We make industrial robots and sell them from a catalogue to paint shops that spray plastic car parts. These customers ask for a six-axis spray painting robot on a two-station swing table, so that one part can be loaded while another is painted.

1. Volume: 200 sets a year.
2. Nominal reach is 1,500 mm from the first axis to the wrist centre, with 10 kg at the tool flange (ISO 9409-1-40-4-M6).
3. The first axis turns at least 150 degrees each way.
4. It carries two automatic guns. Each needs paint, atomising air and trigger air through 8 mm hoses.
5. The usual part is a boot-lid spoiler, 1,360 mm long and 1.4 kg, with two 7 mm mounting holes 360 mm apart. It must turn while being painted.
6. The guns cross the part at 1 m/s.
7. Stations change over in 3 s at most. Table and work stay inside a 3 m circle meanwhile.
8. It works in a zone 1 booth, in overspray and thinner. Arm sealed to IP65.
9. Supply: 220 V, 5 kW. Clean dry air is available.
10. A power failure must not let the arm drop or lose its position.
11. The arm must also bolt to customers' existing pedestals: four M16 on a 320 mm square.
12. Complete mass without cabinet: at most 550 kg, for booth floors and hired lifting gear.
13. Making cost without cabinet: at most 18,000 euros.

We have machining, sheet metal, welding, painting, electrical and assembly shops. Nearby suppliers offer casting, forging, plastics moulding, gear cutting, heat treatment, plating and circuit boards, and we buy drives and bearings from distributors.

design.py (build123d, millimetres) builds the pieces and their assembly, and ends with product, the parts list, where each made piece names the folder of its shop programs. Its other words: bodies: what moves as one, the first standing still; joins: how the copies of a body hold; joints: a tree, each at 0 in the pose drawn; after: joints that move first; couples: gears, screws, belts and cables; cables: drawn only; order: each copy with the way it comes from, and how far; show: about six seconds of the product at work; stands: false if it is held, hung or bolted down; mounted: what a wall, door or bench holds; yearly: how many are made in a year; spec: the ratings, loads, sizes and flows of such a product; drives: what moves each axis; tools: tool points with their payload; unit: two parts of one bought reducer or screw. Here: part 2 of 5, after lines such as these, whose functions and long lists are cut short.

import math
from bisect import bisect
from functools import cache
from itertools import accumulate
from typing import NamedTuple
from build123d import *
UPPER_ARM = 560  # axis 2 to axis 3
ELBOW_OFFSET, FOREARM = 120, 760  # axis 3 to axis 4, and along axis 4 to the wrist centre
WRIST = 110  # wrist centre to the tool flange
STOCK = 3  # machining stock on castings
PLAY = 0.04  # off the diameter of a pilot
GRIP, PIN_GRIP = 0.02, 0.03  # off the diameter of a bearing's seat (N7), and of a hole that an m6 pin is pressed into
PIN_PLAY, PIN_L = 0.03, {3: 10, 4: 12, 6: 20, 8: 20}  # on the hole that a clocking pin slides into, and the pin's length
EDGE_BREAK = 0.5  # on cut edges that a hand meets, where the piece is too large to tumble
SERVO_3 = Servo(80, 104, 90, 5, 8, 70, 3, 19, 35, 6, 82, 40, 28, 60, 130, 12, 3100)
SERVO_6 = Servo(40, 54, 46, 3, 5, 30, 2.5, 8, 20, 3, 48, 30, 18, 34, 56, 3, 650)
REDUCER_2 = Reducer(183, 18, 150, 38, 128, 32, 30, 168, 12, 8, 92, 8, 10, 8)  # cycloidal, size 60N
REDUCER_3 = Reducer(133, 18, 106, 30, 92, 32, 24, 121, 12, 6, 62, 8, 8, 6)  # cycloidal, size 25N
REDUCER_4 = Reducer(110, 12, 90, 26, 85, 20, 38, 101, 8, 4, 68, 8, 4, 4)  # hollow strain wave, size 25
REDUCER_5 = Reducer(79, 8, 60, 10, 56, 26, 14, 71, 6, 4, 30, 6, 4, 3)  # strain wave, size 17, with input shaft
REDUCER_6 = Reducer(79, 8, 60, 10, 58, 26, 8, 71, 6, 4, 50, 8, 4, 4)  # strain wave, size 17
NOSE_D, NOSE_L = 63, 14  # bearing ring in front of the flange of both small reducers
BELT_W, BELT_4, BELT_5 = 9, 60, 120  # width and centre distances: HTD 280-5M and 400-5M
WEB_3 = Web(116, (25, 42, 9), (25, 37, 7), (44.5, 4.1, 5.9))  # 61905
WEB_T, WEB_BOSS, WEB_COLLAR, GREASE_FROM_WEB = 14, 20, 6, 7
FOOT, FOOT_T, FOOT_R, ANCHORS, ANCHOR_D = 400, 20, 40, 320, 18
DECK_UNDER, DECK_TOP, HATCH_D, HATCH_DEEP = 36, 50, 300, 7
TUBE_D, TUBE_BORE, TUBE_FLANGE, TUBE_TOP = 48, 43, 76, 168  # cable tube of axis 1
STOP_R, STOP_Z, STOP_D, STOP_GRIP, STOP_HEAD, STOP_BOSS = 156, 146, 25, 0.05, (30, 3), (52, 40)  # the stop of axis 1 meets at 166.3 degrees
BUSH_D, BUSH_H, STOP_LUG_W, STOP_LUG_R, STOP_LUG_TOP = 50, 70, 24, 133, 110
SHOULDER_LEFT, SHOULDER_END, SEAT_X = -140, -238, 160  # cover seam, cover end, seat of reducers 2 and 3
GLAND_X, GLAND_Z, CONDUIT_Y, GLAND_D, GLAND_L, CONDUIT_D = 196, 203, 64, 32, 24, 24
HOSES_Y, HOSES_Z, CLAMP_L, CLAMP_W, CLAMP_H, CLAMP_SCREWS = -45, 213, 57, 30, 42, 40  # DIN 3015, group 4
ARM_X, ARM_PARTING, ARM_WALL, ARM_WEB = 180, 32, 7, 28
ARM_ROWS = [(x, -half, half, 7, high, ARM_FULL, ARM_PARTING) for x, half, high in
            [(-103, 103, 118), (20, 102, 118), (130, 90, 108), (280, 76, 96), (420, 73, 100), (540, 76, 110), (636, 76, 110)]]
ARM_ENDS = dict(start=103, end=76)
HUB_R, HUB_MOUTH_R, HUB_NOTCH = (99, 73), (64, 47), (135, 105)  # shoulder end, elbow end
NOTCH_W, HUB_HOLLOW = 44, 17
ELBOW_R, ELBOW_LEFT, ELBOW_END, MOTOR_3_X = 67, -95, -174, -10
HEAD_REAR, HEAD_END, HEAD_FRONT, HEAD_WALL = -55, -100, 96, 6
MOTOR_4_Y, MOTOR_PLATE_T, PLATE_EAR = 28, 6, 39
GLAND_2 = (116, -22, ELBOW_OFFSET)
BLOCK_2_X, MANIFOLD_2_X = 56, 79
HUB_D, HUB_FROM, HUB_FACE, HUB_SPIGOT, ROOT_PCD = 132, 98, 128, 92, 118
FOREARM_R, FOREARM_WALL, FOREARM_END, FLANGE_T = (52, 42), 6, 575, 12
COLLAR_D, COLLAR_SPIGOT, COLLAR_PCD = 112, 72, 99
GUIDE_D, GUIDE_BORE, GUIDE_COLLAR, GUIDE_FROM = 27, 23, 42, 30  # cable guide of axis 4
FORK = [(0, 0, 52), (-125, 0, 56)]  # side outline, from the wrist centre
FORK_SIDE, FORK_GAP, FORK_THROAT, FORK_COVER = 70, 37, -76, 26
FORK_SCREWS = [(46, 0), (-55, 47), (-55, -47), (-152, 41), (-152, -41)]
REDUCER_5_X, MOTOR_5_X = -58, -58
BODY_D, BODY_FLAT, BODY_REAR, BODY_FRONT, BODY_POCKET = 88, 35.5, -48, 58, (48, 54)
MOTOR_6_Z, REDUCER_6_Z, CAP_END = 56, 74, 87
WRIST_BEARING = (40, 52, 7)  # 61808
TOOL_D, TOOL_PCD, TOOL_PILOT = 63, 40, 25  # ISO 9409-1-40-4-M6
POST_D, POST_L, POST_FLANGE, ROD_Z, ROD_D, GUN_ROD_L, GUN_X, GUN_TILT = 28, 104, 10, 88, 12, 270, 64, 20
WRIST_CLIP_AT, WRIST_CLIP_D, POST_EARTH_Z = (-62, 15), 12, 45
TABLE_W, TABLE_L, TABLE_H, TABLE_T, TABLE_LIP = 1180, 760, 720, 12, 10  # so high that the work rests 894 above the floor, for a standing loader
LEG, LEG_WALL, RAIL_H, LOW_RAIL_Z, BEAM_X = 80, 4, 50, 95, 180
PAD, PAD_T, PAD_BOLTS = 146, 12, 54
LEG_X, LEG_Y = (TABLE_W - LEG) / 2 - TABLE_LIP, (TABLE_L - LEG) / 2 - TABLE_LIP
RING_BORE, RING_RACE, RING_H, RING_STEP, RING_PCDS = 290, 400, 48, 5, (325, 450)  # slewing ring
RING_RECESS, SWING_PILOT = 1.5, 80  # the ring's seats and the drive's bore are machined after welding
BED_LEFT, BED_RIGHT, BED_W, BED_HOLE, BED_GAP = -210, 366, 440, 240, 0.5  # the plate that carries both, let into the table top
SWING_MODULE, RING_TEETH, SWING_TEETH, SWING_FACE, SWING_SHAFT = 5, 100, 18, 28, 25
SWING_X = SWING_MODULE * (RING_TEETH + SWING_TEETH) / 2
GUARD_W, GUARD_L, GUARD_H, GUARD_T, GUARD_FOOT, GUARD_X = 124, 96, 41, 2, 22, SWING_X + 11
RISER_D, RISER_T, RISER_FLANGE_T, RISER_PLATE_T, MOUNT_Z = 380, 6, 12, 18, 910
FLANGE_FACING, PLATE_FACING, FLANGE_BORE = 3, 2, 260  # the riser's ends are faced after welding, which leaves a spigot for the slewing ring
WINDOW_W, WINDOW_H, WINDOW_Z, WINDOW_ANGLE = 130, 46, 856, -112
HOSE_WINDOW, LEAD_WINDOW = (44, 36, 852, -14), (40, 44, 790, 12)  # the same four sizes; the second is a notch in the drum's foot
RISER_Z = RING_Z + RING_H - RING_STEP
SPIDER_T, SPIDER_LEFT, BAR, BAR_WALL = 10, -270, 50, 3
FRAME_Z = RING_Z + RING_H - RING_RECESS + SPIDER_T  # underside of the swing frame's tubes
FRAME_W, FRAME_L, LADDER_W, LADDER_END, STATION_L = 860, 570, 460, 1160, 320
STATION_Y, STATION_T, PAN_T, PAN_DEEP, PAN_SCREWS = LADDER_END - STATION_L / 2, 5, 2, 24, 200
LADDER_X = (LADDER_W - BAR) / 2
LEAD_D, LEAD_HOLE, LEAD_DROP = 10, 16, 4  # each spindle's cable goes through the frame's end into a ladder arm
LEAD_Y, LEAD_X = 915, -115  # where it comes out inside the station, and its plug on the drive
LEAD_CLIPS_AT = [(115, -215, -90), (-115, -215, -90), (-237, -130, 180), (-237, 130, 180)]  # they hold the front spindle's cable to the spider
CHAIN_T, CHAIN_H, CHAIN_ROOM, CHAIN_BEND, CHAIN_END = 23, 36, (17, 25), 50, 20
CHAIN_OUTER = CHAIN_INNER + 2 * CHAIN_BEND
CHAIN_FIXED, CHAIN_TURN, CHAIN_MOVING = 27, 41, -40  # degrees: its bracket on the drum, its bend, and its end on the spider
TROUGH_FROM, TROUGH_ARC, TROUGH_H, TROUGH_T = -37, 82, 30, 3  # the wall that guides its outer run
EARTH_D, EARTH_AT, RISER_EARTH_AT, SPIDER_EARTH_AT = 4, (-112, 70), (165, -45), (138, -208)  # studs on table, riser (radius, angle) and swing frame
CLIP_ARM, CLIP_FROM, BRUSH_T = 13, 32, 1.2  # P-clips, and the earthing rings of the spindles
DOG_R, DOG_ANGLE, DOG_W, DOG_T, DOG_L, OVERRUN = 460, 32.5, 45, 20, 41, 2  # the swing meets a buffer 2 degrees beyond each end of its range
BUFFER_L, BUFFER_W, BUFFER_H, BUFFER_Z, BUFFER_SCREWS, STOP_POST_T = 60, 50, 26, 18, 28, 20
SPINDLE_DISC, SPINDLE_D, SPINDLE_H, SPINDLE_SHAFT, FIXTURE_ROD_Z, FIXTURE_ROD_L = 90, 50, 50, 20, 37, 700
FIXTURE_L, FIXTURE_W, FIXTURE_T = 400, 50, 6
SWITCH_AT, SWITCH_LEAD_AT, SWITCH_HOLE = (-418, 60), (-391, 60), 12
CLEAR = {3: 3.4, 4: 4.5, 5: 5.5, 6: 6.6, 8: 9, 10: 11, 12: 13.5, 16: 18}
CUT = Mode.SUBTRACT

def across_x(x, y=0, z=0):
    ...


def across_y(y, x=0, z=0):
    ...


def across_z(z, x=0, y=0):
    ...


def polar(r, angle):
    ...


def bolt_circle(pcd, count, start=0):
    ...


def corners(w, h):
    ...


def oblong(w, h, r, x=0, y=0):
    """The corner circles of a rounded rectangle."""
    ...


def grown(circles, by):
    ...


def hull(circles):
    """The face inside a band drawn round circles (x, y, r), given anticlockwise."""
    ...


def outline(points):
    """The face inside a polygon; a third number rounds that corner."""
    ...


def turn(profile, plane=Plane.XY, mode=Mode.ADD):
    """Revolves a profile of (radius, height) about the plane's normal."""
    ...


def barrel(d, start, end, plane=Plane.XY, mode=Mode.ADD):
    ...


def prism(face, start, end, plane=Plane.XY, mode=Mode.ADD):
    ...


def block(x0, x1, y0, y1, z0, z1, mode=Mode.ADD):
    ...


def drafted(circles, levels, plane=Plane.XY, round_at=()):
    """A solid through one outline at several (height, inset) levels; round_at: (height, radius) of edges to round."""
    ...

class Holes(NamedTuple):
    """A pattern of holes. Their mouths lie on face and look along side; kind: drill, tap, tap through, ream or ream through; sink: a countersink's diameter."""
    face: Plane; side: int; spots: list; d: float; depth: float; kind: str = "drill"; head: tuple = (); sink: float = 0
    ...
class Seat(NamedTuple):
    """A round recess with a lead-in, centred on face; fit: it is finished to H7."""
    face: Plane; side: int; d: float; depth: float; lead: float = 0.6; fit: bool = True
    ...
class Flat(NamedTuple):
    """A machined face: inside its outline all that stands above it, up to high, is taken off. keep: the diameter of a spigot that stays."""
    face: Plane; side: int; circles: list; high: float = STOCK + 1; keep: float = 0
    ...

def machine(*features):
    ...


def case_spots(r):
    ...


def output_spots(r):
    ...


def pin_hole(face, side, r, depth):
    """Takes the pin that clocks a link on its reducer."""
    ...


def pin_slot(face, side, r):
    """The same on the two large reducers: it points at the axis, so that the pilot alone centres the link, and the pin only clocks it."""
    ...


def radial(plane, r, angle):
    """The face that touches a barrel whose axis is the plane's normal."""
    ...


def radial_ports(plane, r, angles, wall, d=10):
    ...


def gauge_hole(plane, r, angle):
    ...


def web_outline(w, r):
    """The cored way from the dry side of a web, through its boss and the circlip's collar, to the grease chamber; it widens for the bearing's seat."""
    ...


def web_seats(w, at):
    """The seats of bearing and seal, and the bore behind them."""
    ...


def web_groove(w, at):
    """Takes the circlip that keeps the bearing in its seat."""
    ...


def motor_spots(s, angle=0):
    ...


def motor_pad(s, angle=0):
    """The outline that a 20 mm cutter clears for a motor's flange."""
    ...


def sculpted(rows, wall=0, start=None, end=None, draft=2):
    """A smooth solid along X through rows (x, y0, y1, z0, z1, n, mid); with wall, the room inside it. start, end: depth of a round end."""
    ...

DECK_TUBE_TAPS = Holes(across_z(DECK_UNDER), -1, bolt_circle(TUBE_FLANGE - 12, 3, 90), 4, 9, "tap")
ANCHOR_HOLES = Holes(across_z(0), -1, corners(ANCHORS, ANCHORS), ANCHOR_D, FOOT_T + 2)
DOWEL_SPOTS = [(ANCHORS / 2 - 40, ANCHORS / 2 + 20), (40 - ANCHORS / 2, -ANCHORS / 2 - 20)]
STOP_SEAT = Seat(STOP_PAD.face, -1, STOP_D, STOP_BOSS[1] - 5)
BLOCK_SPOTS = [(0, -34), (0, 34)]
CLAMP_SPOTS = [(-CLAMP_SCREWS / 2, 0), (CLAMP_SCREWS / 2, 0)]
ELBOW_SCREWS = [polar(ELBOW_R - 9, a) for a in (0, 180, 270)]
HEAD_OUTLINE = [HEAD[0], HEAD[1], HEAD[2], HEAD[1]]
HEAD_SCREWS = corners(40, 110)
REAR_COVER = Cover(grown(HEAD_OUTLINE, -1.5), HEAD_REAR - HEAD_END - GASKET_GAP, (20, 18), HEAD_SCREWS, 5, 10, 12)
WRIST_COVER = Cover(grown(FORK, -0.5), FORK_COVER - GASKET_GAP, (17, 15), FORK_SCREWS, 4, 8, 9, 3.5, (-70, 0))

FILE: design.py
def make_rear_cover():
    return REAR_COVER.make()


@cache
def make_wrist_cover():
    return WRIST_COVER.make()


# ================================================================== upper arm
ARM_HUBS = [(0, REDUCER_2, 0), (UPPER_ARM, REDUCER_3, 1)]
ARM_PILOT_Z = SEAT_X + REDUCER_2.out - ARM_X
ARM_FACES = [Flat(across_z(0, x), -1, [(0, 0, HUB_R[k] + 4)]) for x, r, k in ARM_HUBS]
ARM_SKIRTS = [Seat(across_z(0, x), -1, r.od + 1, ARM_PILOT_Z - 4, 0, False) for x, r, k in ARM_HUBS]
ARM_PILOTS = [Seat(across_z(ARM_PILOT_Z - 4, x), -1, r.out_d, 4) for x, r, k in ARM_HUBS]
ARM_HOLES = [Holes(across_z(ARM_PILOT_Z, x), -1, output_spots(r), CLEAR[r.out_bolt], ARM_WEB - ARM_PILOT_Z + STOCK) for x, r, k in ARM_HUBS]
ARM_FLOORS = [Flat(across_z(ARM_WEB, x), 1, [(0, 0, r.out_pcd / 2 + 11)], keep=r.out_pcd - 20) for x, r, k in ARM_HUBS]
ARM_DRAINS = Holes(across_z(ARM_WEB + STOCK), 1, [(x + u, v) for x, r, k in ARM_HUBS for u, v in bolt_circle(r.out_pcd - 40, 4, 45)], 10, ARM_WEB + STOCK - HUB_HOLLOW,
                   "tap through")  # the grease that has passed the reducers leaves here; plugged in use
ARM_PINS = [pin_slot(across_z(ARM_PILOT_Z), -1, REDUCER_2), pin_hole(across_z(ARM_PILOT_Z, UPPER_ARM), -1, REDUCER_3, ARM_WEB - ARM_PILOT_Z + STOCK)]
ARM_GAUGES = [gauge_hole(across_z(18, x), HUB_R[k] + 3.5, 180 * k - 90) for x, r, k in ARM_HUBS]
ARM_EARTH_TAP = Holes(ARM_DRAINS.face, 1, [(0, 0)], 6, 8, "tap")


@cache
def arm_outer():
    with BuildPart() as p:
        add(sculpted(ARM_ROWS, **ARM_ENDS))
        for x, r, k in ARM_HUBS:
            turn([(0, -STOCK), (HUB_R[k] - 0.7, -STOCK), (HUB_R[k], ARM_PARTING - 4), (0, ARM_PARTING - 4)], across_z(0, x))
            turn([(0, -STOCK), (r.out_pcd / 2 - 9, -STOCK), (r.out_pcd / 2 - 11, HUB_HOLLOW, 3), (0, HUB_HOLLOW)], across_z(0, x), CUT)
    return p.part


@cache
def arm_room():
    """The channel for the conduit, and the mouths round the hubs' screws."""
    with BuildPart() as p:
        add(sculpted(ARM_ROWS, ARM_WALL, **ARM_ENDS))
        for x, r, k in ARM_HUBS:
            turn([(0, 0), (HUB_R[k] + 10, 0), (HUB_R[k] + 10, 18), (HUB_MOUTH_R[k] + 6, ARM_WEB + 2), (HUB_MOUTH_R[k] + 7, 140), (0, 140)], across_z(0, x), CUT)
        for x, r, k in ARM_HUBS:
            turn([(0, ARM_WEB + STOCK), (HUB_MOUTH_R[k] - 2, ARM_WEB + STOCK, 3), (HUB_MOUTH_R[k], 130), (0, 130)], across_z(0, x))
            prism(hull([(0, 0, NOTCH_W / 2), ((1 - 2 * k) * (HUB_NOTCH[k] - NOTCH_W / 2), 0, NOTCH_W / 2)]), 44, 130, across_z(0, x))
    return p.part


def make_upper_arm():
    with BuildPart() as p:
        add(arm_outer())
        add(arm_room(), mode=CUT)
        machine(ARM_DRAINS, *ARM_FACES, *ARM_SKIRTS, *ARM_PILOTS, *ARM_HOLES, *ARM_PINS, *ARM_FLOORS, *ARM_GAUGES, ARM_EARTH_TAP)
    return p.part


# ================================================================== elbow housing
def on_forearm(y, x=0):
    return across_y(y, x, ELBOW_OFFSET)


def eared(w, r, upright=False):
    """A square with an ear at each end: the outline of a motor plate."""
    square = oblong(w, w, r)
    circles = [(PLATE_EAR, 0, r), *square[:2], (-PLATE_EAR, 0, r), *square[2:]]
    return [(-y, x, r) for x, y, r in circles] if upright else circles


BULKHEAD_Y = MOTOR_4_Y + MOTOR_PLATE_T
ELBOW_RIGHT = Flat(across_x(SEAT_X), 1, [(0, 0, ELBOW_R + 3)], STOCK + 3)
ELBOW_SEAT_3 = Seat(across_x(SEAT_X), 1, REDUCER_3.pilot, REDUCER_3.behind + 1, 1)
ELBOW_TAPS_3 = Holes(across_x(SEAT_X), 1, case_spots(REDUCER_3), 6, 19, "tap")
GLAND_2_PAD = Flat(across_x(*GLAND_2), 1, [(0, 0, 28)], STOCK + 2)
GLAND_2_TAP = Holes(GLAND_2_PAD.face, 1, [(0, 0)], GLAND_D, 20, "tap through")
ELBOW_FACE = Flat(across_x(ELBOW_LEFT), -1, [(0, 0, ELBOW_R + 2)], STOCK + 3)
ELBOW_COVER_TAPS = Holes(ELBOW_FACE.face, -1, ELBOW_SCREWS, 5, 11, "tap")
MOTOR_3_PAD = Flat(across_x(MOTOR_3_X), -1, motor_pad(SERVO_3))
MOTOR_3_SEAT = Seat(MOTOR_3_PAD.face, -1, SERVO_3.pilot, SERVO_3.pilot_h + 1)
MOTOR_3_TAPS = Holes(MOTOR_3_PAD.face, -1, motor_spots(SERVO_3), 5, 14, "tap")
HEAD_NOSE = Flat(on_forearm(HEAD_FRONT), 1, [(0, 0, 68)])
HEAD_SEAT = Seat(HEAD_NOSE.face, 1, REDUCER_4.pilot, 30)
HEAD_TAPS_4 = Holes(HEAD_NOSE.face, 1, case_spots(REDUCER_4), 4, 14, "tap")
HEAD_FACE = Flat(on_forearm(HEAD_REAR), -1, grown(HEAD_OUTLINE, 2))
HEAD_COVER_TAPS = Holes(HEAD_FACE.face, -1, HEAD_SCREWS, 5, 11, "tap")
PLATE_4_PAD = Flat(on_forearm(BULKHEAD_Y, -BELT_4), -1, eared(66, 10.5, True))
PLATE_4_TAPS = Holes(PLATE_4_PAD.face, -1, [(0, PLATE_EAR), (0, -PLATE_EAR)], 5, 11, "tap through")
BLOCK_2_TAPS = Holes(on_forearm(BULKHEAD_Y - STOCK, BLOCK_2_X), -1, BLOCK_SPOTS, 4, 8, "tap")
MANIFOLD_2_TAPS = Holes(on_forearm(BULKHEAD_Y - STOCK, MANIFOLD_2_X), -1, BLOCK_SPOTS, 4, 8, "tap")
WEB_3_SEATS, WEB_3_GROOVE = web_seats(WEB_3, across_x), web_groove(WEB_3, across_x)
GREASE_3 = radial_ports(across_x(WEB_3.x + GREASE_FROM_WEB), ELBOW_R + 1, (10, -40), 13)
ELBOW_GAUGES = [gauge_hole(across_x(SEAT_X - 10), ELBOW_R, 180), gauge_hole(on_forearm(HEAD_FRONT - 8), 64, -90)]


@cache
def elbow_outer():
    with BuildPart() as p:
        turn([(0, ELBOW_LEFT - STOCK - 2), (ELBOW_R, ELBOW_LEFT - STOCK + 0.5), (ELBOW_R, SEAT_X + STOCK - 0.5), (0, SEAT_X + STOCK + 2)], across_x(0))
        add(drafted(HEAD_OUTLINE, [(HEAD_REAR - STOCK, 1.2), (0, 0), (62, 1.3), (78, 14)], on_forearm(0), [(62, 12), (78, 6)]))
        turn([(0, 50), (64.5, 50), (63.5, HEAD_FRONT + STOCK), (0, HEAD_FRONT + STOCK)], on_forearm(0))
        add(drafted(oblong(160, 80, 16), [(-50, 6), (0, 0), (50, 6)], across_y(0, 0, 62)))  # saddle
        turn([(0, 90), (25, 90), (25, GLAND_2[0] + STOCK - 0.5), (0, GLAND_2[0] + STOCK + 0.5)], across_x(0, *GLAND_2[1:]))
    return p.part


@cache
def elbow_room():
    """Bays of motors 3 and 4, belt chamber, the dry room round the input gear, and grease chamber."""
    with BuildPart() as motor:
        barrel(2 * (ELBOW_R - 7), ELBOW_LEFT - 20, MOTOR_3_X - STOCK, across_x(0))
        for u, v in ELBOW_SCREWS:
            barrel(17, ELBOW_LEFT - 21, ELBOW_LEFT + 20, across_x(0, u, v), CUT)
    with BuildPart() as bay:
        prism(hull(grown(HEAD_OUTLINE, -HEAD_WALL - 1)), HEAD_REAR - 20, BULKHEAD_Y - STOCK, on_forearm(0))
        for u, v in HEAD_SCREWS:
            barrel(17, HEAD_REAR - 21, HEAD_REAR + 18, across_y(0, u, ELBOW_OFFSET + v), CUT)
        barrel(2 * ELBOW_R + 2, -120, 120, across_x(0), CUT)
    with BuildPart() as p:
        add([motor.part, bay.part])
        prism(hull(oblong(50, 44, 10, -42)), 40, 80)  # cable window between the bays
        prism(hull(oblong(40, 36, 10, 42)), 40, 80)  # opens the dry room to the purge air
        turn([(0, MOTOR_3_X - 10), (21, MOTOR_3_X - 10), (21, MOTOR_3_X + 20), (ELBOW_R - 8, MOTOR_3_X + 20, 6), *web_outline(WEB_3, ELBOW_R - 8),
              (ELBOW_R - 8, SEAT_X - 31, 3), (50, SEAT_X - 24), (50, SEAT_X + 20), (0, SEAT_X + 20)], across_x(0))
        prism(hull([(0, 0, 34), (-BELT_4, 0, 31)]), BULKHEAD_Y - 10, BULKHEAD_Y + 12, on_forearm(0))  # the belt comes out by this window
        prism(hull(grown(HEAD_OUTLINE, -HEAD_WALL - 5)), BULKHEAD_Y + 10, 68, on_forearm(0))
        barrel(REDUCER_4.pilot - 2 * STOCK, 60, HEAD_FRONT + 20, on_forearm(0))
    return p.part


def make_elbow_housing():
    with BuildPart() as p:
        add(elbow_outer())
        add(elbow_room(), mode=CUT)
        machine(ELBOW_RIGHT, ELBOW_SEAT_3, ELBOW_TAPS_3, *WEB_3_SEATS, WEB_3_GROOVE, GLAND_2_PAD, GLAND_2_TAP, *GREASE_3, *ELBOW_GAUGES)
        machine(ELBOW_FACE, ELBOW_COVER_TAPS, MOTOR_3_PAD, MOTOR_3_SEAT, MOTOR_3_TAPS)
        machine(HEAD_NOSE, HEAD_SEAT, HEAD_TAPS_4)
        machine(HEAD_FACE, HEAD_COVER_TAPS, PLATE_4_PAD, PLATE_4_TAPS, BLOCK_2_TAPS, MANIFOLD_2_TAPS)
    return p.part


# ================================================================== forearm tube, along z
ROOT_SPOTS, COLLAR_SPOTS = bolt_circle(ROOT_PCD, 8), bolt_circle(COLLAR_PCD, 6)
FLANGE_PIN, ROOT_PIN_AT, COLLAR_PIN_AT = 4, [polar(ROOT_PCD / 2, 22.5)], [polar(COLLAR_PCD / 2, 90)]
TUBE_ROOT = Flat(across_z(HUB_FACE), -1, [(0, 0, HUB_D / 2 + 3)], STOCK + 2)
TUBE_ROOT_SEAT = Seat(TUBE_ROOT.face, -1, HUB_SPIGOT, 5)
TUBE_ROOT_HOLES = Holes(TUBE_ROOT.face, -1, ROOT_SPOTS, 5.5, FLANGE_T + 2)
TUBE_ROOT_BACK = Flat(across_z(HUB_FACE + FLANGE_T), 1, [(0, 0, HUB_D / 2 + 3)], 4, 2 * FOREARM_R[0] + 4)
TUBE_TIP = Flat(across_z(FOREARM_END + 4), 1, [(0, 0, COLLAR_D / 2 + 3)], STOCK + 2)
TUBE_COLLAR = Flat(across_z(FOREARM_END), 1, [(0, 0, COLLAR_D / 2 + 3)], 4, COLLAR_SPIGOT - PLAY)
TUBE_COLLAR_HOLES = Holes(TUBE_COLLAR.face, 1, COLLAR_SPOTS, 5.5, FLANGE_T + 2)
TUBE_COLLAR_BACK = Flat(across_z(FOREARM_END - FLANGE_T), -1, [(0, 0, COLLAR_D / 2 + 3)], 4, 2 * FOREARM_R[1] + 5)
TUBE_FLANGES = [(HUB_D, HUB_FACE, HUB_FACE + FLANGE_T), (COLLAR_D, FOREARM_END, FOREARM_END - FLANGE_T)]  # diameter, face and back
TUBE_ROOT_PIN = Holes(TUBE_ROOT.face, -1, ROOT_PIN_AT, FLANGE_PIN + PIN_PLAY, FLANGE_T, "ream through")
TUBE_COLLAR_PIN = Holes(TUBE_COLLAR.face, 1, COLLAR_PIN_AT, FLANGE_PIN + PIN_PLAY, FLANGE_T, "ream through")


@cache
def forearm_outer():
    root, tip, a, b = HUB_FACE + FLANGE_T, FOREARM_END - FLANGE_T, *FOREARM_R
    with BuildPart() as p:
        turn([(0, HUB_FACE - 6), (HUB_D / 2, HUB_FACE - 6), (HUB_D / 2, root + 1.5), (a, root + 2.6, 2), (b, tip - 2.6, 2), (COLLAR_D / 2, tip - 1.5),
              (COLLAR_D / 2, FOREARM_END + 10), (0, FOREARM_END + 10)])
        prism(outline([(0, HUB_FACE - 4), (70, HUB_FACE - 2), (70, FOREARM_END + 6), (0, FOREARM_END + 8), (-70, FOREARM_END + 6), (-70, HUB_FACE - 2)]), -70, 70, Plane.XZ, Mode.INTERSECT)
    return p.part


@cache
def forearm_room():
    a, b = (r - FOREARM_WALL for r in FOREARM_R)
    with BuildPart() as p:
        turn([(0, HUB_FACE - 20), (a - 3, HUB_FACE - 20), (a - 3, HUB_FACE + 12), (a - 0.5, HUB_FACE + 24), (b, FOREARM_END - 30), (b - 6, FOREARM_END - 12),
              (b - 6, FOREARM_END + 20), (0, FOREARM_END + 20)])
    return p.part


def make_forearm_tube():
    with BuildPart() as p:
        add(forearm_outer())
        add(forearm_room(), mode=CUT)
        machine(TUBE_ROOT, TUBE_ROOT_SEAT, TUBE_ROOT_HOLES, TUBE_ROOT_PIN, TUBE_ROOT_BACK)
        machine(TUBE_TIP, TUBE_COLLAR, TUBE_COLLAR_HOLES, TUBE_COLLAR_PIN, TUBE_COLLAR_BACK)
        circles = p.edges().filter_by(GeomType.CIRCLE)
        chamfer([e for d, *faces in TUBE_FLANGES for z in faces for e in circles if math.dist((e.radius, e.arc_center.Z), (d / 2, z)) < 0.01], EDGE_BREAK)
    return p.part


# ================================================================== wrist fork, from the wrist centre
FORK_REAR = FOREARM_END - FOREARM
CHEEK_SEAT = -REDUCER_5_X - REDUCER_5.flange
FORK_FACES = {s: Flat(across_x(s * FORK_SIDE), s, grown(FORK, 4)) for s in (1, -1)}
FORK_TAPS = {s: Holes(across_x(s * FORK_SIDE), s, FORK_SCREWS, 4, 9, "tap") for s in (1, -1)}
CHEEK_RECESS = {s: Seat(across_x(s * FORK_SIDE), s, REDUCER_5.od + 2, FORK_SIDE - CHEEK_SEAT, 0, False) for s in (1, -1)}
CHEEK_BORES = {s: Seat(across_x(s * CHEEK_SEAT), s, NOSE_D, CHEEK_SEAT - FORK_GAP + 1) for s in (1, -1)}
CHEEK_TAPS = {s: Holes(across_x(s * CHEEK_SEAT), s, case_spots(REDUCER_5), 4, CHEEK_SEAT - FORK_GAP + 1, "tap through") for s in (1, -1)}
PLATE_5_PAD = Flat(across_x(MOTOR_5_X, -BELT_5), -1, eared(68, 12), FORK_SIDE + MOTOR_5_X)
PLATE_5_TAPS = Holes(PLATE_5_PAD.face, -1, [(PLATE_EAR, 0), (-PLATE_EAR, 0)], 5, 12, "tap")
FORK_BACK = Flat(across_y(FORK_REAR), -1, [(0, 0, COLLAR_D / 2 + 4)], STOCK + 2)
FORK_SEAT = Seat(FORK_BACK.face, -1, COLLAR_SPIGOT, 5)
FORK_BACK_TAPS = Holes(FORK_BACK.face, -1, COLLAR_SPOTS, 5, 11, "tap")
FORK_PIN = Holes(FORK_BACK.face, -1, COLLAR_PIN_AT, FLANGE_PIN - PIN_GRIP, PIN_L[FLANGE_PIN] / 2, "ream")
FORK_CLIP_TAP = Holes(across_x(FORK_SIDE), 1, [WRIST_CLIP_AT], 4, 9, "tap")
FORK_GAUGE = gauge_hole(across_x(-FORK_GAP - 7), FORK[0][2] + 1, 90)


@cache
def fork_outer():
    with BuildPart() as p:
        add(drafted(FORK, [(-FORK_SIDE - STOCK, 0), (0, -1.6), (FORK_SIDE + STOCK, 0)], across_x(0)))
        turn([(0, FORK_REAR - STOCK - 1.5), (COLLAR_D / 2, FORK_REAR - STOCK + 0.5), (COLLAR_D / 2, FORK_REAR + 18), (COLLAR_D / 2 - 2, -125), (0, -125)], across_y(0))
    return p.part


@cache
def fork_room():
    """The gap between the cheeks, and the bay of motor 5."""
    with BuildPart() as p:
        prism(hull(oblong(2 * FORK_GAP, 160, 6, 0, FORK_THROAT + 80)), -70, 70)
        barrel(NOSE_D - 2 * STOCK, -FORK_SIDE - 20, FORK_SIDE + 20, across_x(0))
        prism(hull(oblong(65, 65, 8)), -FORK_SIDE - 20, -30, across_x(0, -BELT_5))
        prism(hull([(-96, 36, 12), (-128, 14, 33), (-150, 0, 19), (-128, -14, 33), (-96, -36, 12)]), -42, 54, across_x(0))
        prism(hull([(-96, 32, 12), (-130, 12, 24), (-130, -12, 24), (-96, -32, 12)]), 50, FORK_SIDE + 20, across_x(0))
        barrel(COLLAR_SPIGOT - 12, FORK_REAR - 20, -150, across_y(0))
    return p.part


def make_wrist_fork():
    with BuildPart() as p:
        add(fork_outer())
        add(fork_room(), mode=CUT)
        for s in (1, -1):
            machine(FORK_FACES[s], FORK_TAPS[s], CHEEK_RECESS[s], CHEEK_BORES[s], CHEEK_TAPS[s])
        machine(PLATE_5_PAD, PLATE_5_TAPS, FORK_BACK, FORK_SEAT, FORK_BACK_TAPS, FORK_PIN, FORK_CLIP_TAP, FORK_GAUGE)
    return p.part


# ================================================================== table, riser, swing frame and stations; all upright pieces stand on z = 0
BED_SEAT = Seat(across_z(TABLE_T), 1, RING_RACE, RING_RECESS, 0.5)  # the pilot of the slewing ring
SWING_BORE = Seat(across_z(TABLE_T, SWING_X), 1, SWING_PILOT, TABLE_T + 1, 0)
BED = oblong(BED_RIGHT - BED_LEFT, BED_W, 20, (BED_RIGHT + BED_LEFT) / 2)
BED_PLUG_WELDS = Holes(across_z(TABLE_T), 1, corners(2 * BEAM_X, BED_W - 50), 14, TABLE_T)
BED_CLAMP_HOLES = Holes(across_z(TABLE_T), 1, [(x, s * (BED_W / 2 - 20)) for x in (-110, 330) for s in (1, -1)], CLEAR[6], TABLE_T)
RING_TAPS = Holes(across_z(TABLE_T - RING_RECESS), 1, bolt_circle(RING_PCDS[0], 8, 22.5), 10, TABLE_T - RING_RECESS, "tap through")

SWING_DRIVE_TAPS = Holes(across_z(TABLE_T, SWING_X), 1, bolt_circle(130, 4, 45), 8, TABLE_T, "tap through")
SWITCH_SPOTS = [(0, -14), (0, 14)]
SWITCH_TAPS = Holes(across_z(TABLE_T), 1, [(s * (SWITCH_AT[0] + u), s * (SWITCH_AT[1] + v)) for s in (1, -1) for u, v in SWITCH_SPOTS], 4, TABLE_T, "tap through")
EARTH_TAP = Holes(Plane.XY, -1, [EARTH_AT], 6, TABLE_T, "tap through")
CLIP_TAP = Holes(Plane.XY, -1, [(EARTH_AT[0] - CLIP_ARM, EARTH_AT[1] - CLIP_FROM)], 4, TABLE_T, "tap through")
GUARD_HOLES = Holes(across_z(GUARD_H), 1, [(s * (GUARD_W / 2 + 13), 0) for s in (1, -1)], 6.6, GUARD_T)
GUARD_TAPS = Holes(across_z(TABLE_T, GUARD_X), 1, [(v, u) for u, v in GUARD_HOLES.spots], 5, TABLE_T, "tap through")
PAD_SPOTS = corners(2 * PAD_BOLTS, 2 * PAD_BOLTS)
RISER_TAPS = Holes(across_z(RISER_PLATE_T), 1, ANCHOR_HOLES.spots, 16, RISER_PLATE_T, "tap through")
RISER_DOWELS = Holes(across_z(RISER_PLATE_T), 1, DOWEL_SPOTS, 12 - PIN_GRIP, RISER_PLATE_T, "ream through")
RISER_CLAMP_TAPS = Holes(across_x(FOOT / 2, HOSES_Y, RISER_PLATE_T / 2), 1, CLAMP_SPOTS, 6, 10, "tap")
PLATE_CLAMP_HOLES = Holes(across_z(RISER_PLATE_T), 1, corners(FOOT - 30, 220) + corners(140, FOOT - 24), CLEAR[6], RISER_PLATE_T)
RISER_SOLE = Flat(Plane.XY, -1, [(0, 0, RISER_D / 2 + 6)], FLANGE_FACING, RING_BORE - PLAY)
FLANGE_CLAMP_HOLES = Holes(across_z(RISER_FLANGE_T), 1, bolt_circle((FLANGE_BORE + RING_BORE) / 2, 4), CLEAR[6], RISER_FLANGE_T + FLANGE_FACING)
RISER_EARTH_TAP = Holes(across_z(RISER_FLANGE_T), 1, [polar(*RISER_EARTH_AT)], 6, 8, "tap")
SPIDER_SPOTS, SPIDER_BORE, SUNK_D = bolt_circle(RING_PCDS[1], 8, 22.5), RISER_D + 12, 22.4
SPIDER_SEAT = Seat(Plane.XY, -1, SWING_MODULE * (RING_TEETH + 2) + 4, RING_RECESS, 0, False)
SPIDER_HOLES = Holes(across_z(SPIDER_T), 1, SPIDER_SPOTS, CLEAR[10], SPIDER_T - RING_RECESS, sink=SUNK_D)  # the chain slides over their screws
SPIDER_EARTH_TAP = Holes(across_z(SPIDER_T), 1, [SPIDER_EARTH_AT], 6, SPIDER_T, "tap through")
SPIDER_CLIP_TAPS = Holes(across_z(SPIDER_T), 1, [at[:2] for at in LEAD_CLIPS_AT], 4, SPIDER_T, "tap through")
CHAIN_SPOTS = [(CHAIN_OUTER + CHAIN_T / 2 + 7, -CHAIN_END * share) for share in (0.25, 0.75)]
SPIDER_CHAIN_TAPS = Holes(across_z(SPIDER_T).rotated((0, 0, CHAIN_MOVING)), 1, CHAIN_SPOTS, 4, SPIDER_T, "tap through")
SPINDLE_DRIVE_SPOTS = corners(64, 64)
FIXTURE_SPOTS = [(-17, 0), (17, 0)]
FIXTURE_PINS = Holes(across_z(FIXTURE_T), 1, [(-180, 0), (180, 0)], 6 - PIN_GRIP, FIXTURE_T, "ream through")  # they enter the work's mounting holes
LADDER_L = LADDER_END - FRAME_L / 2
RIVET_NUT_D, RIVET_NUT_HEAD = 7, 0.5
RIVET_NUT_TAP = Holes(across_z(RIVET_NUT_HEAD), 1, [(0, 0)], 5, 12, "tap through")
NUT_HOLES = Holes(across_x(BAR / 2, STATION_Y - FRAME_L / 2), 1, [(-PAN_SCREWS / 2, 0), (PAN_SCREWS / 2, 0)], RIVET_NUT_D, BAR_WALL)
END_INLET = Holes(across_y(-BAR / 2, -LADDER_X, -LEAD_DROP), -1, [(0, 0)], LEAD_HOLE, BAR)  # through both walls, into the ladder arm
LADDER_OUTLET = Holes(across_x(-BAR / 2, LEAD_Y - FRAME_L / 2), -1, [(0, 0)], LEAD_HOLE, BAR_WALL)  # in the arms without a cable it is the vent for welding


def plate(face, thickness, holes=(), *features):
    """A flat piece: its outline, cut holes (x, y, d), and what is drilled afterwards."""
    with BuildPart() as p:
        prism(face, 0, thickness)
        for x, y, d in holes:
            barrel(d, 0, thickness, across_z(0, x, y), CUT)
        machine(*features)
    return p.part


def sized(spots, d):
    return [(x, y, d) for x, y in spots]


def box_tube(w, h, wall, start, end, plane):
    r = 2 * wall
    prism(hull(oblong(w, h, r)) - hull(oblong(w - 2 * wall, h - 2 * wall, r - wall)), start, end, plane)


def edges_broken(blank, *sides):
    """A flat piece with its outline and its openings, but for round holes, chamfered on top (1) and underneath (-1)."""
    with BuildPart() as p:
        add(blank)
        faces = [p.faces().sort_by(Axis.Z)[-1 if side > 0 else 0] for side in sides]
        chamfer([edge for face in faces for wire in face.wires() if len(wire.edges()) > 1 for edge in wire.edges()], EDGE_BREAK)
    return p.part


TABLE_PLAN, TABLE_OPENING = oblong(TABLE_W, TABLE_L, 6), grown(BED, BED_GAP)
STATION_PLAN, FIXTURE_PLAN = oblong(LADDER_W - 10, STATION_L - 10, 4), oblong(FIXTURE_L, FIXTURE_W, 10)


def table_top():
    lead_holes = [(s * SWITCH_LEAD_AT[0], s * SWITCH_LEAD_AT[1]) for s in (1, -1)]
    return plate(hull(TABLE_PLAN) - hull(TABLE_OPENING), TABLE_T, sized(lead_holes, SWITCH_HOLE), SWITCH_TAPS)


def make_table_top():
    return edges_broken(table_top(), 1, -1)


def ring_bed(*features):
    return plate(hull(BED), TABLE_T, [(0, 0, BED_HOLE), (SWING_X, 0, SWING_PILOT - 4)], BED_PLUG_WELDS, *features)


def make_ring_bed():
    return ring_bed(BED_CLAMP_HOLES, BED_SEAT, SWING_BORE, RING_TAPS, SWING_DRIVE_TAPS, GUARD_TAPS, EARTH_TAP, CLIP_TAP)


@cache
def make_foot_pad():
    return plate(hull(oblong(PAD, PAD, 8)), PAD_T, sized(PAD_SPOTS, 13.5))


LEG_L = TABLE_H - TABLE_T - PAD_T
LONG_RAIL_L, SHORT_RAIL_L = 2 * LEG_X - LEG, 2 * LEG_Y - LEG


@cache
def make_leg():
    with BuildPart() as p:
        box_tube(LEG, LEG, LEG_WALL, 0, LEG_L, Plane.XY)
    return p.part


def rail(length):
    with BuildPart() as p:
        box_tube(LEG, RAIL_H, BAR_WALL, -length / 2, length / 2, Plane.YZ)
    return p.part


@cache
def make_long_rail():
    return rail(LONG_RAIL_L)


@cache
def make_short_rail():
    return rail(SHORT_RAIL_L)


def channel(width, high, thickness):
    """A bent U, open upward, with an inside radius of one thickness."""
    w, t = width / 2, thickness
    return outline([(-w, high), (-w, 0, 2 * t), (w, 0, 2 * t), (w, high), (w - t, high), (w - t, t, t), (t - w, t, t), (t - w, high)])


def make_gear_guard():
    """A hood over the swing pinion, lying on its roof: two sides with feet, and a back."""
    w, t, end = GUARD_W / 2, GUARD_T, GUARD_L / 2
    right = [(w, 0, 2 * t), (w, GUARD_H - t, t), (w + GUARD_FOOT, GUARD_H - t), (w + GUARD_FOOT, GUARD_H), (w - t, GUARD_H, 2 * t), (w - t, t, t)]
    with BuildPart() as p:
        prism(outline([*right, *[(-x, *rest) for x, *rest in right[::-1]]]), 2 * t + 2 - end, end, Plane.XZ)
        prism(outline([(0, 0), (end, 0, 2 * t), (end, GUARD_H - 1), (end - t, GUARD_H - 1), (end - t, t, t), (0, t)]), 2 * t + 2 - w, w - 2 * t - 2, Plane.YZ)
        GUARD_HOLES.cut()
    return p.part


RISER_H = MOUNT_Z - RISER_PLATE_T - RISER_Z - RISER_FLANGE_T
DRUM_FOOT = RISER_Z + RISER_FLANGE_T
DRUM_WINDOWS = [(WINDOW_W, WINDOW_H, WINDOW_Z, WINDOW_ANGLE), HOSE_WINDOW, LEAD_WINDOW]
CHAIN_EAR = [(CHAIN_H + 8, 0), (CHAIN_H + 20, 0)]
DRUM_TAPS = Holes(radial(across_z(FRAME_Z - DRUM_FOOT), RISER_D / 2, CHAIN_FIXED), 1, CHAIN_EAR, 4, RISER_T + 0.5, "tap through")


def make_riser_drum():
    """Rolled and welded along a seam at the front; conduits and hoses come out by its windows, and the spindles' cables by its notch."""
    r = RISER_D / 2
    with BuildPart() as p:
        turn([(r - RISER_T, 0), (r, 0), (r, RISER_H), (r - RISER_T, RISER_H)])
        for w, h, z, angle in DRUM_WINDOWS:
            half = math.tan(w / (RISER_D - RISER_T))
            rims = [Rot(0, 0, angle) * across_x(x, 0, z - DRUM_FOOT).location * hull(oblong(2 * x * half, h, 5)) for x in (r - 30, r + 10)]
            add(Solid.make_loft([rim.outer_wire() for rim in rims], ruled=True), mode=CUT)
        DRUM_TAPS.cut()
    return p.part


def riser_flange(*features):
    with BuildPart() as p:
        prism(hull([(0, 0, RISER_D / 2 + 4)]) - hull([(0, 0, FLANGE_BORE / 2)]), -FLANGE_FACING, RISER_FLANGE_T)
        machine(Holes(across_z(RISER_FLANGE_T), 1, RING_TAPS.spots, CLEAR[10], FLANGE_CLAMP_HOLES.depth), *features)
    return p.part


def make_riser_flange():
    return riser_flange(FLANGE_CLAMP_HOLES, RISER_SOLE, RISER_EARTH_TAP)


def riser_plate(thickness, *features):
    return plate(hull(oblong(FOOT, FOOT, FOOT_R)), thickness, [(0, 0, 350)], *features)


def make_riser_plate():
    return riser_plate(RISER_PLATE_T, PLATE_CLAMP_HOLES, RISER_TAPS, RISER_DOWELS, RISER_CLAMP_TAPS)


def spider(*features):
    """The plate that carries the swing frame on the slewing ring, and is the floor of the cable chain."""
    right = (FRAME_W - BAR) / 2
    return plate(hull(oblong(right - SPIDER_LEFT, FRAME_L - BAR, 10, (right + SPIDER_LEFT) / 2)), SPIDER_T, [(0, 0, SPIDER_BORE)], *features)


def make_spider():
    return spider(SPIDER_SEAT, SPIDER_HOLES, SPIDER_EARTH_TAP, SPIDER_CLIP_TAPS, SPIDER_CHAIN_TAPS)


TROUGH_R = CHAIN_OUTER + CHAIN_T / 2 + 0.5


def make_chain_guide():
    """A rolled strip, from +y anticlockwise."""
    with BuildPart() as p:
        revolve(Plane.YZ * outline([(TROUGH_R, 0), (TROUGH_R + TROUGH_T, 0), (TROUGH_R + TROUGH_T, TROUGH_H), (TROUGH_R, TROUGH_H)]), Axis.Z, TROUGH_ARC)
        chamfer(p.faces().sort_by(Axis.Z)[-1].edges().filter_by(GeomType.CIRCLE), EDGE_BREAK)
    return p.part


# At 80 degrees a second the swing brings 56 J. A buffer takes them in 14 of its 50 mm, with 8 kN; the dog meets nothing else.
STOP_POST_H, BUFFER_SPOTS = BUFFER_Z + BUFFER_H / 2, [(-BUFFER_SCREWS / 2, 0), (BUFFER_SCREWS / 2, 0)]
STOP_POST_HOLES = Holes(across_x(STOP_POST_T / 2, 0, BUFFER_Z), 1, BUFFER_SPOTS, CLEAR[6], STOP_POST_T)


@cache
def make_stop_post():
    return plate(outline(corners(STOP_POST_T, BUFFER_W)), STOP_POST_H, (), STOP_POST_HOLES)


def make_stop_dog():
    return plate(outline(corners(DOG_W, DOG_T)), DOG_L)


def mitred(length, *features):
    """A side of a frame along x, with its outer face at +y."""
    with BuildPart() as p:
        box_tube(BAR, BAR, BAR_WALL, -length / 2, length / 2, Plane.YZ)
        prism(outline([(-length / 2 - 5, BAR / 2 + 5), (-length / 2 + BAR + 5, -BAR / 2 - 5), (length / 2 - BAR - 5, -BAR / 2 - 5), (length / 2 + 5, BAR / 2 + 5)]),
              -BAR, BAR, mode=Mode.INTERSECT)
        machine(*features)
    return p.part


@cache
def make_frame_side():
    return mitred(FRAME_L)


@cache
def make_frame_end():
    return mitred(FRAME_W, END_INLET)


@cache
def make_station_end():
    return mitred(LADDER_W)


@cache
def make_ladder_arm():
    """Along y from the centre frame, with its outer face at +x."""
    with BuildPart() as p:
        box_tube(BAR, BAR, BAR_WALL, 0, LADDER_L, across_y(0))
        prism(outline([(BAR / 2 + 5, LADDER_L + 5), (-BAR / 2 - 5, LADDER_L + 5), (-BAR / 2 - 5, LADDER_L - BAR - 5)]), -BAR, BAR, mode=CUT)
        machine(NUT_HOLES, LADDER_OUTLET)
    return p.part


@cache
def make_rung():
    with BuildPart() as p:
        box_tube(BAR, BAR, BAR_WALL, BAR - LADDER_W / 2, LADDER_W / 2 - BAR, Plane.YZ)
    return p.part


def station_plate():
    return plate(hull(STATION_PLAN), STATION_T, [(0, 0, 50.5), *sized(SPINDLE_DRIVE_SPOTS, 6.6)])


@cache
def make_station_plate():
    return edges_broken(station_plate(), 1)


PAN_W, PAN_L, PAN_SIDE = LADDER_W + 2 * (RIVET_NUT_HEAD + PAN_T), STATION_L - 20, PAN_DEEP + BAR / 2 + 10
PAN_RIM = [(s * (PAN_L / 2 - 2 * PAN_T - 2), z) for s in (1, -1) for z in (0, PAN_SIDE)[::s]]  # round each side wall, whose outer edge is broken
PAN_HOLES = [Holes(across_x(s * PAN_W / 2, 0, PAN_DEEP + BAR / 2), s, NUT_HOLES.spots, 6.6, PAN_T) for s in (1, -1)]


@cache
def make_station_pan():
    """Shields the spindle drive from overspray; its corners are open, so that thinner runs off."""
    with BuildPart() as p:
        prism(channel(PAN_W, PAN_SIDE, PAN_T), 2 * PAN_T + 2 - PAN_L / 2, PAN_L / 2 - 2 * PAN_T - 2, Plane.XZ)
        for side in (1, -1):
            for start, end in zip(PAN_RIM, PAN_RIM[1:]):
                edge = Vector(0, *end) - Vector(0, *start)
                prism(outline(bolt_circle(2 * EDGE_BREAK, 4)), 0, edge.length, Plane((side * PAN_W / 2, *start), (1, 0, 0), edge), CUT)
        prism(channel(PAN_L, PAN_DEEP - 0.5, PAN_T), 2 * PAN_T + 2 - PAN_W / 2, PAN_W / 2 - 2 * PAN_T - 2, Plane.YZ)
        machine(*PAN_HOLES)
    return p.part


FLAG_L, FLAG_W, FLAG_T = 60, 24, 20  # it stands 4 over one switch at each end of the swing


def make_flag():
    return plate(hull(oblong(FLAG_W, FLAG_L, 3)), FLAG_T)


def keyway(shaft, key, start, end, mode=CUT):
    """ISO 773: the key on a shaft along z, or its way in a hub, toward +x."""
    block(0, keyway_to(shaft, key) - 0.3 * (mode != CUT), -key / 2, key / 2, start, end, mode)


def keyway_to(shaft, key):
    return shaft / 2 + {3: 1.4, 5: 2.3, 6: 2.8, 8: 3.3}[key]


SPINDLE_PROFILE = [(SPINDLE_SHAFT / 2 + 0.6, 0), (SPINDLE_DISC / 2 - 1, 0), (SPINDLE_DISC / 2, 1), (SPINDLE_DISC / 2, 7), (SPINDLE_DISC / 2 - 1, 8), (SPINDLE_D / 2, 8, 2),
                   (SPINDLE_D / 2, SPINDLE_H - 1), (SPINDLE_D / 2 - 1, SPINDLE_H), (SPINDLE_SHAFT / 2, SPINDLE_H), (SPINDLE_SHAFT / 2, 0.6)]
SPINDLE_TAPS = Holes(across_z(SPINDLE_H), 1, FIXTURE_SPOTS, 6, 12, "tap")
SPINDLE_ROD_HOLE = Holes(across_y(SPINDLE_D / 2, 0, FIXTURE_ROD_Z), 1, [(0, 0)], ROD_D + 0.2, SPINDLE_D)
SPINDLE_ROD_TAP = Holes(across_z(SPINDLE_H), 1, [(0, 17)], 6, SPINDLE_H - FIXTURE_ROD_Z - 3, "tap through")
SPINDLE_SET_TAP = Holes(across_x(-SPINDLE_D / 2, 0, 17), -1, [(0, 0)], 6, (SPINDLE_D - SPINDLE_SHAFT) / 2 + 2, "tap through")


@cache
def make_spindle():
    with BuildPart() as p:
        turn(SPINDLE_PROFILE)
        keyway(SPINDLE_SHAFT, 6, 0, SPINDLE_H)
        machine(SPINDLE_TAPS, SPINDLE_ROD_HOLE, SPINDLE_ROD_TAP, SPINDLE_SET_TAP)
    return p.part


def fixture_bar():
    return plate(hull(FIXTURE_PLAN), FIXTURE_T, sized(FIXTURE_SPOTS, 6.6), FIXTURE_PINS)


@cache
def make_fixture_bar():
    return edges_broken(fixture_bar(), 1, -1)


def rod(length):
    with BuildPart() as p:
        barrel(ROD_D, -length / 2, length / 2)
    return p.part


@cache
def make_fixture_rod():
    return rod(FIXTURE_ROD_L)


def make_gun_rod():
    return rod(GUN_ROD_L)


@cache
def make_workpiece():
    """A car's boot-lid spoiler, lying on the fixture bar; it has a recess over the bar's screws, and two mounting holes."""
    rows = [(-680, -34, 12, 52), (-520, -14, 22, 50), (-230, 0, 30, 52), (0, 0, 32, 54), (230, 0, 30, 52), (520, -14, 22, 50), (680, -34, 12, 52)]
    with BuildPart() as p:
        add(Solid.make_loft([(across_x(x) * outline([(-w, low), (w, low), (w * 0.45, high, 8), (-w * 0.6, high, 8)])).outer_wire() for x, low, high, w in rows], ruled=True))
        block(-30, 30, -12, 12, 0, 10, CUT)
        Holes(Plane.XY, -1, FIXTURE_PINS.spots, 7, 12).cut()
    return p.part


# ================================================================== turned pieces of the arm
def turned(profile, *features):
    with BuildPart() as p:
        turn(profile)
        machine(*features)
    return p.part


def sleeve(d, bore, start, end, lead=0.5):
    r, b = d / 2, bore / 2
    return [(b + lead, start), (r - lead, start), (r, start + lead), (r, end - lead), (r - lead, end), (b + lead, end), (b, end - lead), (b, start + lead)]


TUBE_FOOT, TUBE_R = DECK_UNDER - 4, (TUBE_D - PLAY) / 2
CABLE_TUBE = [(TUBE_BORE / 2 + 1.5, TUBE_FOOT), (TUBE_FLANGE / 2, TUBE_FOOT), (TUBE_FLANGE / 2, DECK_UNDER), (TUBE_R, DECK_UNDER), (TUBE_R, TUBE_TOP - 2),
              (TUBE_R - 0.8, TUBE_TOP), (TUBE_BORE / 2 + 0.8, TUBE_TOP), (TUBE_BORE / 2, TUBE_TOP - 0.8), (TUBE_BORE / 2, TUBE_FOOT + 1.5)]
CABLE_TUBE_HOLES = Holes(across_z(TUBE_FOOT), -1, DECK_TUBE_TAPS.spots, 4.5, 4)


def make_cable_tube():
    return turned(CABLE_TUBE, CABLE_TUBE_HOLES)


# The stop of axis 1, from the turret's pad upward. Its bush takes a bump at up to 45 degrees a second. At full speed (270 J with 10 kg and the rotor) the soft
# pin bends as well, by 19 degrees, with 11 to 23 kN, and the axis stands after 7; the pin is then renewed. Its head lies under the bush, 10 back from the lug.
SHANK_R = (STOP_D + STOP_GRIP) / 2
STOP_PIN = [(0, -BUSH_H - STOP_HEAD[1]), (STOP_HEAD[0] / 2, -BUSH_H - STOP_HEAD[1]), (STOP_HEAD[0] / 2, -BUSH_H), (SHANK_R, -BUSH_H),
            (SHANK_R, STOP_SEAT.depth - 2), (SHANK_R - 0.8, STOP_SEAT.depth), (0, STOP_SEAT.depth)]


def make_stop_pin():
    return turned(STOP_PIN)


OUTPUT_4, GUIDE_R = HEAD_FRONT + REDUCER_4.out, (GUIDE_D + 0.08) / 2
CABLE_GUIDE = sleeve(2 * GUIDE_R, GUIDE_BORE, GUIDE_FROM, HUB_FACE + 4)
CABLE_GUIDE[3:3] = [(GUIDE_R, OUTPUT_4), (GUIDE_COLLAR / 2, OUTPUT_4), (GUIDE_COLLAR / 2, OUTPUT_4 + 2), (GUIDE_R, OUTPUT_4 + 2)]  # a collar, shut in between reducer and hub


def make_cable_guide():
    return turned(CABLE_GUIDE)


SPIGOT_R, SKIRT_R = (HUB_SPIGOT - PLAY) / 2, REDUCER_4.od / 2 + 1
FOREARM_HUB = [(SKIRT_R, HUB_FROM), (HUB_D / 2 - 2, HUB_FROM), (HUB_D / 2, HUB_FROM + 2), (HUB_D / 2, HUB_FACE), (SPIGOT_R, HUB_FACE), (SPIGOT_R, HUB_FACE + 3.4),
               (SPIGOT_R - 0.6, HUB_FACE + 4), (GUIDE_D / 2 + 0.6, HUB_FACE + 4), (GUIDE_D / 2, HUB_FACE + 3.4), (GUIDE_D / 2, OUTPUT_4 + 2.7), (GUIDE_D / 2 + 0.6, OUTPUT_4 + 2.1),
               (GUIDE_COLLAR / 2 + 0.5, OUTPUT_4 + 2.1), (GUIDE_COLLAR / 2 + 0.5, OUTPUT_4), (REDUCER_4.out_d / 2, OUTPUT_4),
               (REDUCER_4.out_d / 2, OUTPUT_4 - 2.4), (REDUCER_4.out_d / 2 + 0.6, OUTPUT_4 - 3), (SKIRT_R, OUTPUT_4 - 3)]
HUB_HOLES = Holes(across_z(HUB_FACE + 4), 1, output_spots(REDUCER_4), 4.5, HUB_FACE + 4 - OUTPUT_4)
HUB_TAPS = Holes(across_z(HUB_FACE), 1, ROOT_SPOTS, 5, 10, "tap")
HUB_PINS = [pin_hole(HUB_HOLES.face, 1, REDUCER_4, HUB_HOLES.depth), Holes(HUB_TAPS.face, 1, ROOT_PIN_AT, FLANGE_PIN - PIN_GRIP, PIN_L[FLANGE_PIN] / 2, "ream")]
HUB_GAUGE = gauge_hole(across_z(HUB_FROM + 8), HUB_D / 2, -90)


def make_forearm_hub():
    return turned(FOREARM_HUB, HUB_HOLES, HUB_TAPS, *HUB_PINS, HUB_GAUGE)


BODY_SPIGOT, OUTPUT_5 = 64, REDUCER_5_X + REDUCER_5.out
WRIST_BODY = [(0, BODY_REAR), (BODY_D / 2, BODY_REAR, 18), (BODY_D / 2, BODY_FRONT), (BODY_SPIGOT / 2 + 0.4, BODY_FRONT), (BODY_SPIGOT / 2, BODY_FRONT - 0.4),
              (BODY_SPIGOT / 2, MOTOR_6_Z - 0.5), (0, MOTOR_6_Z - 0.5)]
BODY_FLATS = {s: Flat(across_x(s * BODY_FLAT, 0, 12), s, oblong(80, 150, 10), 10) for s in (1, -1)}
BODY_BAY = Flat(across_z(BODY_REAR + 6), 1, oblong(*BODY_POCKET, 10.5), MOTOR_6_Z - BODY_REAR - 6)
BODY_TAPS = Holes(across_z(BODY_FRONT), 1, case_spots(REDUCER_6), 4, 13, "tap")
BODY_PILOT = Seat(across_x(-BODY_FLAT), -1, REDUCER_5.out_d, BODY_FLAT + OUTPUT_5)
BODY_BEARING = Seat(across_x(BODY_FLAT), 1, WRIST_BEARING[1] - GRIP, WRIST_BEARING[2])
BODY_WINDOW = Seat(across_x(BODY_FLAT - WRIST_BEARING[2]), 1, WRIST_BEARING[1] - 5, 6, 0, False)
BODY_HOLES = Holes(across_x(-BODY_POCKET[0] / 2), 1, output_spots(REDUCER_5), 4.5, 8, head=(7.5, 4))
BODY_PIN = pin_hole(across_x(OUTPUT_5), -1, REDUCER_5, BODY_HOLES.depth)
BODY_GAUGE = gauge_hole(Plane.XY, BODY_D / 2, -90)


def make_wrist_body():
    return turned(WRIST_BODY, BODY_BAY, BODY_TAPS, BODY_FLATS[-1], BODY_PILOT, BODY_FLATS[1], BODY_BEARING, BODY_WINDOW, BODY_HOLES, BODY_PIN, BODY_GAUGE)


ADAPTOR_FLOOR = REDUCER_6_Z - REDUCER_6.behind - 0.5
ADAPTOR = [(SERVO_6.pilot / 2 + 0.5, MOTOR_6_Z), (BODY_SPIGOT / 2 - 0.5, MOTOR_6_Z), ((BODY_SPIGOT - PLAY) / 2, MOTOR_6_Z + 0.5), ((BODY_SPIGOT - PLAY) / 2, BODY_FRONT),
           (BODY_D / 2, BODY_FRONT), (BODY_D / 2, REDUCER_6_Z), (REDUCER_6.pilot / 2 + 0.6, REDUCER_6_Z), (REDUCER_6.pilot / 2, REDUCER_6_Z - 0.6),
           (REDUCER_6.pilot / 2, ADAPTOR_FLOOR), (SERVO_6.pilot / 2, ADAPTOR_FLOOR), (SERVO_6.pilot / 2, MOTOR_6_Z + 0.5)]
ADAPTOR_HOLES = Holes(across_z(REDUCER_6_Z), 1, case_spots(REDUCER_6), 4.5, REDUCER_6_Z - BODY_FRONT)
ADAPTOR_TAPS = Holes(across_z(ADAPTOR_FLOOR), 1, motor_spots(SERVO_6), 3, ADAPTOR_FLOOR - MOTOR_6_Z, "tap through")
ADAPTOR_GAUGE = gauge_hole(across_z((BODY_FRONT + REDUCER_6_Z) / 2), BODY_D / 2, -135)


def make_motor_adaptor():
    return turned(ADAPTOR, *BODY_FLATS.values(), ADAPTOR_HOLES, ADAPTOR_TAPS, ADAPTOR_GAUGE)


CAP_FLOOR = REDUCER_6_Z + REDUCER_6.flange
NOSE_CAP = [(REDUCER_6.od / 2 + 0.7, REDUCER_6_Z + 0.5), (BODY_D / 2, REDUCER_6_Z + 0.5), (BODY_D / 2, CAP_END - 4), (BODY_D / 2 - 4, CAP_END), (NOSE_D / 2 + 0.1, CAP_END),
            (NOSE_D / 2 + 0.1, CAP_FLOOR), (REDUCER_6.od / 2 + 0.2, CAP_FLOOR), (REDUCER_6.od / 2 + 0.2, REDUCER_6_Z + 1)]
CAP_HOLES = Holes(across_z(CAP_END), 1, case_spots(REDUCER_6), 4.5, CAP_END - CAP_FLOOR)


def make_nose_cap():
    return turned(NOSE_CAP, CAP_HOLES)


OUTPUT_6 = REDUCER_6_Z + REDUCER_6.out
TOOL_FLANGE = [(REDUCER_6.out_d / 2 + 0.5, OUTPUT_6 - 3), (TOOL_D / 2, OUTPUT_6 - 3), (TOOL_D / 2, WRIST - 0.8), (TOOL_D / 2 - 0.8, WRIST), (TOOL_PILOT / 2 + 0.6, WRIST),
               (TOOL_PILOT / 2, WRIST - 0.6), (TOOL_PILOT / 2, OUTPUT_6), (REDUCER_6.out_d / 2, OUTPUT_6), (REDUCER_6.out_d / 2, OUTPUT_6 - 2.5)]
TOOL_HOLES = Holes(across_z(WRIST), 1, output_spots(REDUCER_6), 4.5, WRIST - OUTPUT_6, head=(7.5, 4.5))
TOOL_TAPS = Holes(across_z(WRIST), 1, bolt_circle(TOOL_PCD, 4, 45), 6, WRIST - OUTPUT_6, "tap through")
TOOL_DOWEL = Holes(across_z(WRIST), 1, [(TOOL_PCD / 2, 0)], 6, WRIST - OUTPUT_6, "ream through")
TOOL_PIN = pin_hole(across_z(WRIST), 1, REDUCER_6, WRIST - OUTPUT_6)
TOOL_GAUGE = gauge_hole(across_z((OUTPUT_6 + WRIST) / 2), TOOL_D / 2, -135)


def make_tool_flange():
    return turned(TOOL_FLANGE, TOOL_HOLES, TOOL_TAPS, TOOL_DOWEL, TOOL_PIN, TOOL_GAUGE)


FLOAT = 0.3  # reducer 5 locates the wrist body, so the bearing opposite slides on its journal (g6)
JOURNAL_R, JOURNAL_END, TRUNNION_END = (WRIST_BEARING[0] - 0.02) / 2, BODY_FLAT - WRIST_BEARING[2], CHEEK_SEAT + 6
TRUNNION = [(16, JOURNAL_END), (JOURNAL_R - 0.5, JOURNAL_END), (JOURNAL_R, JOURNAL_END + 0.5), (JOURNAL_R, BODY_FLAT + FLOAT), (JOURNAL_R + 1.6, BODY_FLAT + FLOAT),
            (JOURNAL_R + 1.6, FORK_GAP + 0.5), (NOSE_D / 2 - 0.6, FORK_GAP + 0.5), ((NOSE_D - PLAY) / 2, FORK_GAP + 1.1), ((NOSE_D - PLAY) / 2, CHEEK_SEAT), (REDUCER_5.od / 2, CHEEK_SEAT),
            (REDUCER_5.od / 2, TRUNNION_END), (19, TRUNNION_END), (15, TRUNNION_END - 4), (15, JOURNAL_END + 1)]
